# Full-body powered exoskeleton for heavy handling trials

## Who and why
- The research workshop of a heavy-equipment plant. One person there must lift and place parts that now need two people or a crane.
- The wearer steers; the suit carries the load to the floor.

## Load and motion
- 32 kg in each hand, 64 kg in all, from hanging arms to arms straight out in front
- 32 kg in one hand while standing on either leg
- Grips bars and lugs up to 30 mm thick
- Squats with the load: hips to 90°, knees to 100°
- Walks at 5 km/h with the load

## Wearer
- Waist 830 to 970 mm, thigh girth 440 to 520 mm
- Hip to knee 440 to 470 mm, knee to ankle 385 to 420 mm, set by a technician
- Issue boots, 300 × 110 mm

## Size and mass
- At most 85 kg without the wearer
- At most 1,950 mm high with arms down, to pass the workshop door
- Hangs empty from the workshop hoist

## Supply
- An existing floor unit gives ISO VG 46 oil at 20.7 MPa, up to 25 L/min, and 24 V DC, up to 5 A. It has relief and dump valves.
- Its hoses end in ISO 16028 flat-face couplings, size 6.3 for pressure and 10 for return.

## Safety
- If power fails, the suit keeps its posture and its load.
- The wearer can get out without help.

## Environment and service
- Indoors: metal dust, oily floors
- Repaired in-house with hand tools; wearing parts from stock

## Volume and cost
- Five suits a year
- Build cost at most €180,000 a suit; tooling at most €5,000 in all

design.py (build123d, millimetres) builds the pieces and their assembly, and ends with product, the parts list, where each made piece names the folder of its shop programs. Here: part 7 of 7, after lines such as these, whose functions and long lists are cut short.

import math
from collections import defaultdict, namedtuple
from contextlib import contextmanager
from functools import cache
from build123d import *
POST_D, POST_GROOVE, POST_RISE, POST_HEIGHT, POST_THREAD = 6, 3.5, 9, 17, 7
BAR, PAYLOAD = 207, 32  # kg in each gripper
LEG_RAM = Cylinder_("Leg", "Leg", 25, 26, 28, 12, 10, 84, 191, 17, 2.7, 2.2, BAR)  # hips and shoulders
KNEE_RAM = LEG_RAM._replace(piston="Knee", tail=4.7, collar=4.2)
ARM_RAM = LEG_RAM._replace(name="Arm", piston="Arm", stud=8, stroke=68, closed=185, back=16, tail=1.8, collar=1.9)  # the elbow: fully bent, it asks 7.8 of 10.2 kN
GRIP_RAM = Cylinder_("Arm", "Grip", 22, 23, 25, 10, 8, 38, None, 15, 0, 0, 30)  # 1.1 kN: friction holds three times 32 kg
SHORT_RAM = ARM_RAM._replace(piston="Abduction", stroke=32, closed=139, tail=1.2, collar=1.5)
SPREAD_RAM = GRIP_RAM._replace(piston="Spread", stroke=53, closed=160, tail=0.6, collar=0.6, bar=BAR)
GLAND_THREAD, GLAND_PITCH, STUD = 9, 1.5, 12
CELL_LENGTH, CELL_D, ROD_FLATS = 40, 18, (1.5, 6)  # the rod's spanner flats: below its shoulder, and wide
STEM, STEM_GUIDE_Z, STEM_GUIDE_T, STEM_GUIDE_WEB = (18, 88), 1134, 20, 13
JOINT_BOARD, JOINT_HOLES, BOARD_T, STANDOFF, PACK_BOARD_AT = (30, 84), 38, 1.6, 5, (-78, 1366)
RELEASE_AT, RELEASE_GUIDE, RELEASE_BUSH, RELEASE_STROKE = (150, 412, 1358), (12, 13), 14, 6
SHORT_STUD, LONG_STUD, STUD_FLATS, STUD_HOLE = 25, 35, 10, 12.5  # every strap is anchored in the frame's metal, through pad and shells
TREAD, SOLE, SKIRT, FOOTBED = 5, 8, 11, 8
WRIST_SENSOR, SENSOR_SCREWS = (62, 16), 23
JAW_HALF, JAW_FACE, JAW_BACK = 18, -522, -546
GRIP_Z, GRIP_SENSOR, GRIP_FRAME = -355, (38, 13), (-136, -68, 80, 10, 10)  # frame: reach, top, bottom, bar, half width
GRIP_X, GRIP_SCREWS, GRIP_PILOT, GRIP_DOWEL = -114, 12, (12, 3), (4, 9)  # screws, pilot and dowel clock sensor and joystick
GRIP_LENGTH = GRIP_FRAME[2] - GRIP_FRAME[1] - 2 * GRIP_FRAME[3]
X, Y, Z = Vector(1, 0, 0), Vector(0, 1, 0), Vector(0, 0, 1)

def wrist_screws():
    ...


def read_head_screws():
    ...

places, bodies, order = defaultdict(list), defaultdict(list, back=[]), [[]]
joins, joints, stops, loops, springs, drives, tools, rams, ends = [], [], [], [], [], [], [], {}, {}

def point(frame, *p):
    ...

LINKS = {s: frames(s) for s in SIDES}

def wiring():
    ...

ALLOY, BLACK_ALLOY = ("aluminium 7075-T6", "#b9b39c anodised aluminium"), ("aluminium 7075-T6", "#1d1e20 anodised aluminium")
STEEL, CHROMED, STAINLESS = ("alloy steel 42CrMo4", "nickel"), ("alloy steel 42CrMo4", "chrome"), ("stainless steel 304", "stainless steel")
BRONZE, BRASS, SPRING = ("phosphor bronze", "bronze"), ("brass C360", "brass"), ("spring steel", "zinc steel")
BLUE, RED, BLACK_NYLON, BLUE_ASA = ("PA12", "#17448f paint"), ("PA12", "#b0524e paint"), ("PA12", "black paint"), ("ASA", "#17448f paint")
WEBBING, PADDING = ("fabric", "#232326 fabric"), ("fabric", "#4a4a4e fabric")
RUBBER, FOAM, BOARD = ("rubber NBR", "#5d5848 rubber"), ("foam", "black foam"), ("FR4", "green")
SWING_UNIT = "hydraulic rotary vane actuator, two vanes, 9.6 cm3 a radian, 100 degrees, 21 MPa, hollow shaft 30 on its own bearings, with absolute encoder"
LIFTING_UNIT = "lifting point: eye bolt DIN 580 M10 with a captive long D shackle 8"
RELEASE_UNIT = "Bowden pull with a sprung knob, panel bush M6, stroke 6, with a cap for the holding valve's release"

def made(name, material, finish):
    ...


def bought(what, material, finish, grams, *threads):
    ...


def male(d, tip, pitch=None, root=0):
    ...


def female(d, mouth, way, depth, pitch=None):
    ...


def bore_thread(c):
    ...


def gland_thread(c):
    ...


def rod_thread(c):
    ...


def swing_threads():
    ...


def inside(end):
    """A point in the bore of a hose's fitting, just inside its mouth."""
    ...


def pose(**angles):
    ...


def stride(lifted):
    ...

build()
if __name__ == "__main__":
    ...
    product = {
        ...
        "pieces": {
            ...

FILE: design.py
            "Rear plate": made("Rear plate", *ALLOY),
            "Rib": made("Rib", *ALLOY),
            "Bridge": made("Bridge", *ALLOY),
            "Belt post": made("Belt post", *ALLOY),
            "Hip link": made("Hip link", *ALLOY),
            "Hip arm": made("Hip arm", *ALLOY),
            "Thigh plate": made("Thigh plate", *ALLOY),
            "Thigh tie": made("Thigh tie", *ALLOY),
            "Shin": made("Shin", *ALLOY),
            "Calf plate": made("Calf plate", *ALLOY),
            "Ankle housing": made("Ankle housing", *ALLOY),
            "Ankle swivel": made("Ankle swivel", *ALLOY),
            "Ankle cross": made("Ankle cross", *ALLOY),
            "Ankle bracket": made("Ankle bracket", *ALLOY),
            "Footbed": made("Footbed", *ALLOY),
            "Shoulder lever": made("Shoulder lever", *ALLOY),
            "Yoke L": made("Yoke L", *BLACK_ALLOY),
            "Yoke R": made("Yoke R", *BLACK_ALLOY),
            "Shoulder fork L": made("Shoulder fork L", *ALLOY),
            "Shoulder fork R": made("Shoulder fork R", *ALLOY),
            "Upper arm": made("Upper arm", *ALLOY),
            "Forearm": made("Forearm", *ALLOY),
            "Knee plate L": made("Knee plate L", *ALLOY),
            "Knee plate R": made("Knee plate R", *ALLOY),
            "Sole L": made("Sole L", *ALLOY),
            "Sole R": made("Sole R", *ALLOY),
            "Palm L": made("Palm L", *BLACK_ALLOY),
            "Palm R": made("Palm R", *BLACK_ALLOY),
            "Manifold": made("Manifold", *BLACK_ALLOY),
            "Stem guide": made("Stem guide", *BLACK_ALLOY),
            "Junction": made("Junction", *BLACK_ALLOY),
            "Junction bracket L": made("Junction bracket L", *BLACK_ALLOY),
            "Junction bracket R": made("Junction bracket R", *BLACK_ALLOY),
            "Jaw": made("Jaw", *BLACK_ALLOY),
            "Grip frame": made("Grip frame", *BLACK_ALLOY),
            "Pad cup": made("Pad cup", *BLACK_ALLOY),
            "Hip clevis": made("Hip clevis", *ALLOY),
            "Clevis": made("Clevis", *ALLOY),
            "Wide axle": made("Wide axle", *ALLOY),
            "Large axle": made("Large axle", *ALLOY),
            "Small axle": made("Small axle", *ALLOY),
            "Large axle cap": made("Large axle cap", *ALLOY),
            "Small axle cap": made("Small axle cap", *ALLOY),
            "Wide tube": made("Wide tube", *ALLOY),
            "Large tube": made("Large tube", *ALLOY),
            "Small tube": made("Small tube", *ALLOY),
            "Elbow tube": made("Elbow tube", *ALLOY),
            "Shoulder shaft": made("Shoulder shaft", *STEEL),
            "Magnet cup": made("Magnet cup", *ALLOY),
            "Clevis pin": made("Clevis pin", *STEEL),
            "Elbow pin": made("Elbow pin", *STEEL),
            "Eye spacer": made("Eye spacer", *ALLOY),
            "Retainer": made("Retainer", *STAINLESS),
            "Pad holder": made("Pad holder", *BRASS),
            "Leg cylinder": made("Leg cylinder", *BLACK_ALLOY) | bore_thread(LEG_RAM),
            "Leg gland": made("Leg gland", *BRONZE) | gland_thread(LEG_RAM),
            "Arm cylinder": made("Arm cylinder", *BLACK_ALLOY) | bore_thread(ARM_RAM),
            "Arm gland": made("Arm gland", *BRONZE) | gland_thread(GRIP_RAM),
            "Abduction cylinder": made("Abduction cylinder", *BLACK_ALLOY) | bore_thread(SHORT_RAM),
            "Spread cylinder": made("Spread cylinder", *BLACK_ALLOY) | bore_thread(SPREAD_RAM),
            "Leg piston rod": made("Leg piston rod", *CHROMED) | rod_thread(LEG_RAM),
            "Knee piston rod": made("Knee piston rod", *CHROMED) | rod_thread(KNEE_RAM),
            "Arm piston rod": made("Arm piston rod", *CHROMED) | rod_thread(ARM_RAM),
            "Grip piston rod": made("Grip piston rod", *CHROMED) | rod_thread(GRIP_RAM),
            "Abduction piston rod": made("Abduction piston rod", *CHROMED) | rod_thread(SHORT_RAM),
            "Spread piston rod": made("Spread piston rod", *CHROMED) | rod_thread(SPREAD_RAM),
            "Centring spring": made("Centring spring", *SPRING),
            "Inner roll spring": made("Inner roll spring", *SPRING),
            "Outer roll spring": made("Outer roll spring", *SPRING),
            "Ankle spring": made("Ankle spring", *SPRING),
            "Collar L": made("Collar L", *BLUE),
            "Collar R": made("Collar R", *BLUE),
            "Flank L": made("Flank L", *BLUE_ASA),
            "Flank R": made("Flank R", *BLUE_ASA),
            "Hip cover L": made("Hip cover L", *BLUE),
            "Hip cover R": made("Hip cover R", *BLUE),
            "Thigh shell L": made("Thigh shell L", *BLUE),
            "Thigh shell R": made("Thigh shell R", *BLUE),
            "Knee shell L": made("Knee shell L", *BLUE),
            "Knee shell R": made("Knee shell R", *BLUE),
            "Shin shell L": made("Shin shell L", *BLUE),
            "Shin shell R": made("Shin shell R", *BLUE),
            "Calf shell L": made("Calf shell L", *BLUE),
            "Calf shell R": made("Calf shell R", *BLUE),
            "Ankle guard L": made("Ankle guard L", *BLUE),
            "Ankle guard R": made("Ankle guard R", *BLUE),
            "Yoke cover L": made("Yoke cover L", *BLUE),
            "Yoke cover R": made("Yoke cover R", *BLUE),
            "Rear yoke cover L": made("Rear yoke cover L", *BLUE),
            "Rear yoke cover R": made("Rear yoke cover R", *BLUE),
            "Arm cover L": made("Arm cover L", *BLUE),
            "Arm cover R": made("Arm cover R", *BLUE),
            "Forearm cover L": made("Forearm cover L", *BLUE),
            "Forearm cover R": made("Forearm cover R", *BLUE),
            "Inner forearm cover L": made("Inner forearm cover L", *BLUE),
            "Inner forearm cover R": made("Inner forearm cover R", *BLUE),
            "Hood L": made("Hood L", *BLUE),
            "Hood R": made("Hood R", *BLUE),
            "Skirt L": made("Skirt L", *BLUE_ASA),
            "Skirt R": made("Skirt R", *BLUE_ASA),
            "Pelvis liner L": made("Pelvis liner L", *RED),
            "Pelvis liner R": made("Pelvis liner R", *RED),
            "Sacrum cover": made("Sacrum cover", "PA12", "#8a6f5c paint"),
            "Hip liner L": made("Hip liner L", *RED),
            "Hip liner R": made("Hip liner R", *RED),
            "Thigh liner L": made("Thigh liner L", *RED),
            "Thigh liner R": made("Thigh liner R", *RED),
            "Knee liner L": made("Knee liner L", *RED),
            "Knee liner R": made("Knee liner R", *RED),
            "Shin liner L": made("Shin liner L", *RED),
            "Shin liner R": made("Shin liner R", *RED),
            "Calf liner L": made("Calf liner L", *RED),
            "Calf liner R": made("Calf liner R", *RED),
            "Spine cover": made("Spine cover", *BLUE),
            "Knee cap": made("Knee cap", *BLUE),
            "Ankle cap": made("Ankle cap", *BLUE),
            "Shoulder cap": made("Shoulder cap", *BLUE),
            "Rear shoulder cap": made("Rear shoulder cap", *BLUE),
            "Rear shoulder cap R": made("Rear shoulder cap R", *BLUE),
            "Elbow cap": made("Elbow cap", *BLACK_NYLON),
            "Shaft cap": made("Shaft cap", *BLACK_NYLON),
            "Abduction cap": made("Abduction cap", *BLACK_NYLON),
            "Back pad": made("Back pad", "foam", "#b4b2a6 foam"),
            "Strap yoke": made("Strap yoke", *WEBBING),
            "Yoke clamp": made("Yoke clamp", *STAINLESS),
            "Chest patch": made("Chest patch", *PADDING),
            "Strap flap": made("Strap flap", *WEBBING),
            "Shoulder pad L": made("Shoulder pad L", *PADDING),
            "Shoulder pad R": made("Shoulder pad R", *PADDING),
            "Shoulder cushion": made("Shoulder cushion", *FOAM),
            "Shoulder webbing L": made("Shoulder webbing L", *WEBBING),
            "Shoulder webbing R": made("Shoulder webbing R", *WEBBING),
            "Side strap": made("Side strap", *WEBBING),
            "Waist belt": made("Waist belt", *WEBBING),
            "Crotch strap": made("Crotch strap", *WEBBING),
            "Strap tail": made("Strap tail", *WEBBING),
            "Thigh strap": made("Thigh strap", *WEBBING),
            "Keeper": made("Keeper", *WEBBING),
            "Tread": made("Tread", *RUBBER),
            "Dust skirt": made("Dust skirt", *FOAM),
            "Joint board": made("Joint board", *BOARD),
            "Power board": made("Power board", *BOARD),
            "Inner ring 6003": {"bought": "BEARING 6003"},
            "Outer ring 6003": {"bought": "BEARING 6003"},
            "Inner ring 32004": bought("tapered roller bearing 32004 X, 20 x 42 x 15, greased", "bearing steel 100Cr6", "steel", 30),
            "Outer ring 32004": bought("tapered roller bearing 32004 X, 20 x 42 x 15, greased", "bearing steel 100Cr6", "steel", 67),
            "Inner ring 32005": bought("tapered roller bearing 32005 X, 25 x 47 x 15, greased", "bearing steel 100Cr6", "steel", 37),
            "Outer ring 32005": bought("tapered roller bearing 32005 X, 25 x 47 x 15, greased", "bearing steel 100Cr6", "steel", 75),
            "Inner ring GE17": bought("spherical plain bearing GE 17 C, 17 x 30 x 14, PTFE-lined", "bearing steel 100Cr6", "steel", 18),
            "Outer ring GE17": bought("spherical plain bearing GE 17 C, 17 x 30 x 14, PTFE-lined", "bearing steel 100Cr6", "steel", 20),
            "Nilos ring 32004": bought("Nilos sealing ring 32004 X AV", "steel", "zinc steel", 3),
            "Nilos ring 32005": bought("Nilos sealing ring 32005 X AV", "steel", "zinc steel", 3.5),
            "Nilos back ring 32005": bought("Nilos sealing ring 32005 X JV", "steel", "zinc steel", 2.5),
            "Shim pack 20": bought("shim rings DIN 988 20 x 28, a pack of 0.4 to 1.2 chosen on fitting", "steel", "steel", 1.2),
            "Shim pack 25": bought("shim rings DIN 988 25 x 35, a pack of 0.2 to 0.6 chosen on fitting", "steel", "steel", 1.8),
            "Tube seal": bought("lip seal G 24 x 32 x 4", "rubber NBR", "black rubber", 3),
            "Dowel 6x20": bought("hardened dowel pin ISO 8734 6 x 20", "bearing steel 100Cr6", "steel", 4.4),
            "Dowel 6x16": bought("hardened dowel pin ISO 8734 6 x 16", "bearing steel 100Cr6", "steel", 3.5),
            "Dowel 4x16": bought("hardened dowel pin ISO 8734 4 x 16", "bearing steel 100Cr6", "steel", 1.6),
            "Dowel 8x20": bought("hardened dowel pin ISO 8734 8 x 20", "bearing steel 100Cr6", "steel", 7.8),
            "Dowel 8x45": bought("hardened dowel pin ISO 8734 8 x 45", "bearing steel 100Cr6", "steel", 17.6),
            "Dowel 8x65": bought("hardened dowel pin ISO 8734 8 x 65", "bearing steel 100Cr6", "steel", 25.5),
            "Dowel 10x40": bought("hardened pull-out dowel pin ISO 8735 10 x 40", "bearing steel 100Cr6", "steel", 23),
            "Magnet": {"bought": "MAGNET 6x3"},
            "Clip": {"bought": "DIN6799 8"},
            "Elbow clip": {"bought": "DIN6799 10"},
            "O-ring 22": {"bought": "ORING 22x2", "material": "rubber NBR"},
            "O-ring 19": {"bought": "ORING 19x2", "material": "rubber NBR"},
            "Piston seal 25": bought("PTFE glide ring on an NBR ring, ISO 7425-1, 25 x 17.5 x 3.2, 40 MPa", "rubber NBR", "black rubber", 1),
            "Guide band 25": bought("split guide band, bronze-filled PTFE, 2.5 x 1.55, for a bore of 25", "PTFE", "brown plastic", 0.8) | {"flexible": True},
            "Rod seal 12": bought("stepped PTFE rod seal on an NBR ring, ISO 7425-2, 12 x 17 x 2.2, 40 MPa", "rubber NBR", "black rubber", 0.3),
            "Wiper 12": bought("PTFE rod wiper on an NBR ring, 12 x 16.8 x 3.7", "rubber NBR", "black rubber", 0.4),
            "Piston seal 22": bought("PTFE glide ring on an NBR ring, ISO 7425-1, 22 x 14.5 x 3.2, 40 MPa", "rubber NBR", "black rubber", 1),
            "Guide band 22": bought("split guide band, bronze-filled PTFE, 2.5 x 1.55, for a bore of 22", "PTFE", "brown plastic", 0.8) | {"flexible": True},
            "Rod seal 10": bought("stepped PTFE rod seal on an NBR ring, ISO 7425-2, 10 x 15 x 2.2, 40 MPa", "rubber NBR", "black rubber", 0.3),
            "Wiper 10": bought("PTFE rod wiper on an NBR ring, 10 x 14.8 x 3.7", "rubber NBR", "black rubber", 0.4),
            "Eye bush": bought("wrapped PTFE-lined bush 10 x 12 x 20", "bronze", "bronze", 5),
            "Flanged bush": bought("flanged PTFE-lined bush 25 x 28 x 16.5", "bronze", "bronze", 18),
            "Wave spring": bought("wave spring washer 26 x 34, free height 3", "spring steel", "steel", 2) | {"flexible": True},
            "Swing case": bought(SWING_UNIT, "aluminium", "#1d1e20 anodised aluminium", 440, *swing_threads()),
            "Swing rotor": bought(SWING_UNIT, "steel", "steel", 220),
            "Release guide": bought(RELEASE_UNIT, "steel", "zinc steel", 12, male(6, -RELEASE_BUSH)),
            "Release knob": bought(RELEASE_UNIT, "PA6", "red plastic", 5),
            "Feed plug": bought("ball expander plug 5 x 5.5, for a bore of 5, 45 MPa", "steel", "zinc steel", 0.7),
            "Port plug": bought("sealing plug M8 x 1", "steel", "zinc steel", 2, male(8, -6, 1)),
            "Gallery plug": bought("sealing plug M12 x 1.5", "steel", "zinc steel", 6, male(12, -9, 1.5)),
            "Hose end": bought("hose end M8 x 1 with union nut, 35 MPa", "steel", "zinc steel", 22, male(8, -6, 1)),
            "Hose swivel": bought("swivelling hose end M8 x 1, 35 MPa", "steel", "zinc steel", 50, male(8, -6, 1)),
            "Hose elbow": bought("banjo hose end M8 x 1, 35 MPa", "steel", "zinc steel", 24, male(8, -6, 1)),
            "Coupling stem": bought("extension adapter M12 x 1.5 to M16 x 1.5, 88 long, 35 MPa", "steel", "zinc steel", 150, male(12, -10), female(16, (0, 0, STEM[1]), -Z, 13, 1.5)),
            "Coupling": bought("flat-face quick coupling ISO 16028 size 6.3, nipple on M16 x 1.5, 35 MPa", "steel", "zinc steel", 170, male(16, -10, 1.5)),
            "Return coupling": bought("flat-face quick coupling ISO 16028 size 10, socket on M16 x 1.5, 35 MPa", "steel", "zinc steel", 230, male(16, -10, 1.5)),
            "Servo valve": bought("servo valve ISO 10372 size 01, 7 L/min, 10 mA, on a normally closed holding valve 24 V 3 W with manual release", "aluminium", "aluminium", 95),
            "Lock valve": bought("servo valve ISO 10372 size 01, 7 L/min, 10 mA, on a normally closed holding valve 24 V 3 W with manual release", "aluminium", "#1d1e20 anodised aluminium", 125),
            "Grip valve": bought("pressure-control servo valve ISO 10372 size 01, 0 to 3 MPa, 10 mA, on a normally closed holding valve 24 V 3 W with manual release", "aluminium", "aluminium", 95),
            "Grip lock valve": bought("pressure-control servo valve ISO 10372 size 01, 0 to 3 MPa, 10 mA, on a normally closed holding valve 24 V 3 W with manual release", "aluminium", "#1d1e20 anodised aluminium", 125),
            "Strap washer": bought("large washer ISO 7094 M6", "steel", "stainless steel", 5.4),
            "Leg rod eye": bought("rod-end load cell M10, 10 kN, amplified", "steel", "stainless steel", 95, female(10, (0, 0, -CELL_LENGTH), Z, STUD + 3)),
            "Arm rod eye": bought("rod-end load cell M8, eye 14, 10 kN, amplified", "steel", "stainless steel", 95, female(8, (0, 0, -CELL_LENGTH), Z, STUD + 3)),
            "Abduction rod eye": bought("rod-end load cell M8, eye 10, 10 kN, amplified", "steel", "stainless steel", 95, female(8, (0, 0, -CELL_LENGTH), Z, STUD + 3)),
            "Spring post": bought("grooved spring post M5", "steel", "stainless steel", 5, male(5, -POST_THREAD)),
            "Encoder": bought("absolute magnetic encoder 14 bit, 5 V, with a plain-bearing nose 10", "aluminium", "black plastic", 14),
            "Read head": bought("absolute magnetic encoder read head, 5 V, SPI", "aluminium", "black plastic", 9, *[female(3, at, -Y, 8) for at in read_head_screws()]),
            "Scale tape": bought("self-adhesive magnetic scale tape 10 x 50, absolute code", "rubber", "black rubber", 2),
            "Wrist sensor": bought("six-axis force sensor 62 mm, 1 kN, 100 N m, SPI", "aluminium", "#1d1e20 anodised aluminium", 220, *[female(6, (x, y, -WRIST_SENSOR[1]), Z, 12) for x, y in wrist_screws()]),
            "Grip sensor": bought("three-axis force sensor 38 mm, 300 N, SPI", "steel", "stainless steel", 70, *[female(5, (s * GRIP_SCREWS, 0, GRIP_SENSOR[1]), -Z, 9) for s in (-1, 1)]),
            "Foot cell": bought("load cell 24 mm, 2 kN, 2 mV/V", "steel", "stainless steel", 32, male(6, -9), female(6, (0, 0, SKIRT), -Z, 8)),
            "Foot converter": bought("potted load-cell converter, four bridges, 24 bit, 5 V, SPI", "epoxy", "black plastic", 9),
            "Joystick": bought("joystick grip with a three-position enabling switch", "PA6", "grey plastic", 110, female(6, (0, 0, 0), Z, 12), female(6, (0, 0, GRIP_LENGTH), -Z, 12)),
            "Grip button": bought("joystick grip with a three-position enabling switch", "PA6", "#1aa7e0 plastic", 3),
            "Ram dome": bought("urethane ball bumper 50, M8", "polyurethane", "#e4dc96 plastic", 75, male(8, -8)),
            "Jaw dome": bought("urethane dome bumper 50, M8", "polyurethane", "#e4dc96 plastic", 38, male(8, -8)),
            "Standoff": bought("hexagon standoff M3 x 5, male and female", "brass", "brass", 1, male(3, -5), female(3, (0, 0, STANDOFF), -Z, STANDOFF - 0.8)),
            "Short stud": bought("hexagon spacer M6 x 25, male and female", "steel", "stainless steel", 16, male(6, -12), female(6, (0, 0, SHORT_STUD), -Z, 14)),
            "Long stud": bought("hexagon spacer M6 x 35, male and female", "steel", "stainless steel", 23, male(6, -12), female(6, (0, 0, LONG_STUD), -Z, 14)),
            "Computer": bought("fanless real-time computer 24 V 15 W, two CAN FD ports, digital inputs and outputs", "aluminium", "#1d1e20 anodised aluminium", 420),
            "Inertial unit": bought("inertial measurement unit, CAN", "aluminium", "#d9731a paint", 55),
            "Tether socket": bought("24 V DC inlet socket with right-angle plug, 7 poles, 10 A", "brass", "nickel", 60, male(8, -6)),
            "Grommet": bought("strain-relief grommet 8, for a lead of 3", "rubber", "black rubber", 1),
            "Pendant": bought("pendant with a latching stop switch, two channels, and a reset button, 24 V", "ABS", "light grey plastic", 90),
            "Lifting eye": bought(LIFTING_UNIT, "steel", "zinc steel", 105, male(10, -17)),
            "Shackle": bought(LIFTING_UNIT, "steel", "stainless steel", 85),
            "D ring": bought("D ring 40", "steel", "stainless steel", 18),
            "Square ring": bought("square ring 40 x 14", "steel", "stainless steel", 16),
            "Belt buckle": bought("side-release buckle 38, with a sliding-wedge webbing clip at each end", "POM", "dark grey plastic", 14),
            "Belt buckle tongue": bought("side-release buckle 38, with a sliding-wedge webbing clip at each end", "POM", "black plastic", 10),
            "Belt buckle wedge": bought("side-release buckle 38, with a sliding-wedge webbing clip at each end", "POM", "black plastic", 3),
            "Crotch buckle": bought("metal quick-release buckle 38, with a sliding-wedge webbing clip at each end", "aluminium", "aluminium", 36),
            "Crotch buckle tongue": bought("metal quick-release buckle 38, with a sliding-wedge webbing clip at each end", "aluminium", "aluminium", 24),
            "Crotch buckle wedge": bought("metal quick-release buckle 38, with a sliding-wedge webbing clip at each end", "aluminium", "aluminium", 5),
            "Adjuster": bought("bolt-on webbing adjuster 38, a clip with a sliding wedge", "steel", "stainless steel", 38),
            "Adjuster wedge": bought("bolt-on webbing adjuster 38, a clip with a sliding wedge", "steel", "stainless steel", 15),
            "Hook tape": bought("hook tape 50 x 80", "fabric", "#232326 fabric", 2),
            "Binding": bought("ratchet boot binding", "PA6", "light grey plastic", 160),
            "Instep strap": bought("ratchet boot binding", "PA6", "dark grey plastic", 25),
            "Ankle strap": bought("ratchet boot binding", "PA6", "black plastic", 22),
            "Heel strap": bought("ratchet boot binding", "PA6", "black plastic", 22),
            "Ratchet": bought("ratchet boot binding", "PA6", "#1aa7e0 plastic", 6),
            "Countersunk screw M5x12": {"bought": "ISO10642 M5x12"},
            "Countersunk screw M5x14": {"bought": "ISO10642 M5x14"},
            "Countersunk screw M6x14": {"bought": "ISO10642 M6x14"},
            "Countersunk screw M6x16": {"bought": "ISO10642 M6x16"},
            "Countersunk screw M6x20": {"bought": "ISO10642 M6x20"},
            "Button screw M6x16": {"bought": "ISO7380 M6x16"},
            "Screw M3x5": {"bought": "ISO4762 M3x5"},
            "Screw M3x8": {"bought": "ISO4762 M3x8"},
            "Screw M3x16": {"bought": "ISO4762 M3x16"},
            "Screw M4x8": {"bought": "ISO4762 M4x8"},
            "Screw M4x10": {"bought": "ISO4762 M4x10"},
            "Screw M4x12": {"bought": "ISO4762 M4x12"},
            "Screw M4x16": {"bought": "ISO4762 M4x16"},
            "Screw M4x30": {"bought": "ISO4762 M4x30"},
            "Screw M4x35": {"bought": "ISO4762 M4x35"},
            "Screw M5x16": {"bought": "ISO4762 M5x16"},
            "Screw M5x20": {"bought": "ISO4762 M5x20"},
            "Screw M5x50": {"bought": "ISO4762 M5x50"},
            "Screw M6x14": {"bought": "ISO4762 M6x14"},
            "Screw M6x16": {"bought": "ISO4762 M6x16"},
            "Screw M6x20": {"bought": "ISO4762 M6x20"},
            "Screw M6x25": {"bought": "ISO4762 M6x25"},
            "Screw M6x40": {"bought": "ISO4762 M6x40"},
            "Screw M8x16": {"bought": "ISO4762 M8x16"},
            "Screw M8x20": {"bought": "ISO4762 M8x20"},
            "Screw M8x30": {"bought": "ISO4762 M8x30"},
            "Nut M6": {"bought": "ISO4032 M6"},
            "Tapping screw 2.9x9.5": {"bought": "TAPPING 2.9x9.5"},
        },
        # Every screw, post, rod end and gland in metal is set with thread locker, which "joins" leaves out
        "bodies": bodies, "joins": joins, "joints": joints, "stops": stops, "loops": loops, "springs": springs,
        "drives": drives, "tools": tools,
        "tolerances": {"together": [["Shoulder lever", "Shoulder shaft"]]},  # the lever's holes for the cross pins are reamed through the shaft's
        # The wearer balances it; empty, it hangs from the lifting eye
        "balances": True,
        # Power: oil at 20.7 MPa and 24 V, 3.4 A come through the tether from the floor unit, which is left out with its relief and dump valves.
        # Rails: +24V, behind the power board's 5 A fuse: computer (0.63 A), eight joint boards (0.08 A each).
        #   +24V_SAFE, behind two force-guided relays in series: the legs' six holding valves, 0.125 A each, the floor unit's dump valve relay, and
        #   ARM1 and ARM2, each behind its own relay: that arm's five holding valves.
        #   +5V (0.3 A, step-down) and +3V3 (0.1 A) on each joint board: sensors, controller, CAN, valve amplifiers.
        # Stop: each force-guided relay's coil runs through one channel of the pendant's switch. Once dropped they stay off until the pendant's
        #   reset button is pressed, which takes one hand and works only if both have opened. A grip's enabling switch holds its own arm's relay in:
        #   let go or clenched, that arm locks and keeps its load until the grip is taken again, and the legs walk on. Every board reads its feeds.
        # One BUS cable a joint board carries +24V, two valve feeds, each behind a diode, CAN FD and the enabling line from the power board;
        #   the right leg's runs on from the pelvis board, and each arm's from its rib board; one more feeds the computer.
        # Each drive: servo valve, 10 mA from an amplifier bridge, and holding valve (the brake; it shuts without current) from a
        #   MOSFET with its diode, both on the WIRE from a "valve" socket: hip and knee on the leg's board, elbow and gripper on
        #   the arm's, the shoulders on the board in the back, the hips' abduction on the pelvis board.
        #   Each shoulder's abduction and swing are on that side's rib board, with the abduction's rod-end cell and both encoders.
        # Inputs, a WIRE each: rod-end cells and grip buttons on "force" sockets (analogue); encoders, wrist and grip sensors and
        #   the foot cells' converter on "angle" and "sensor" sockets (SPI at 5 V, each behind its own buffer and fuse); the enabling switch on the
        #   arm board's spare "bus" socket; the inertial unit on the computer's second CAN port; the pendant, by the coiled lead, on the power board.
        #   An inertial chip on each joint board gives the thighs' and forearms' attitude, and so the angles of the axes that have no drive.
        #   Sockets for different uses differ in their number of ways. There is no fan.
        # The hydraulic hoses, 35 MPa, and the two Bowden pulls are listed with the cables
        "cables": wiring(),
        "order": order[0],
        "show": [
            {"move": pose(shoulder=16, shoulder_abduction=42, arm_swing=20, elbow=-10), "seconds": 1},
            {"move": pose(shoulder=30, shoulder_abduction=-18, arm_swing=-20, elbow=15), "seconds": 1.1},
            {"move": pose(gripper=34), "seconds": 0.8},
            {"move": pose(elbow=50), "seconds": 0.7},
            {"move": stride("left"), "seconds": 0.9},
            {"move": stride("right"), "seconds": 1},
            {"move": pose(hip_abduction=0, hip=0, knee=0, ankle=0, shoulder_abduction=0, arm_swing=0, elbow=0), "seconds": 1},
            {"move": pose(shoulder=0, gripper=0), "seconds": 0.8},
        ],
        "spec": {"grams": 64000, "volts": 24, "watts": 82,
                 "flows": [{"of": "oil", "bar": BAR, "in": inside("tether P"), "out": inside("left leg supply P"), "bore": 3.5}],
                 "loads": [*[{"in": vessel, "bar": BAR} for vessel in ("Leg cylinder-1", "Arm cylinder-1", "Abduction cylinder-1", "Manifold-1")],
                           {"on": "Jaw-1", "newtons": 9.81 * PAYLOAD, "way": -Z, "at": point(LINKS[1]["forearm"], 0, 0, JAW_FACE)}]},
    }
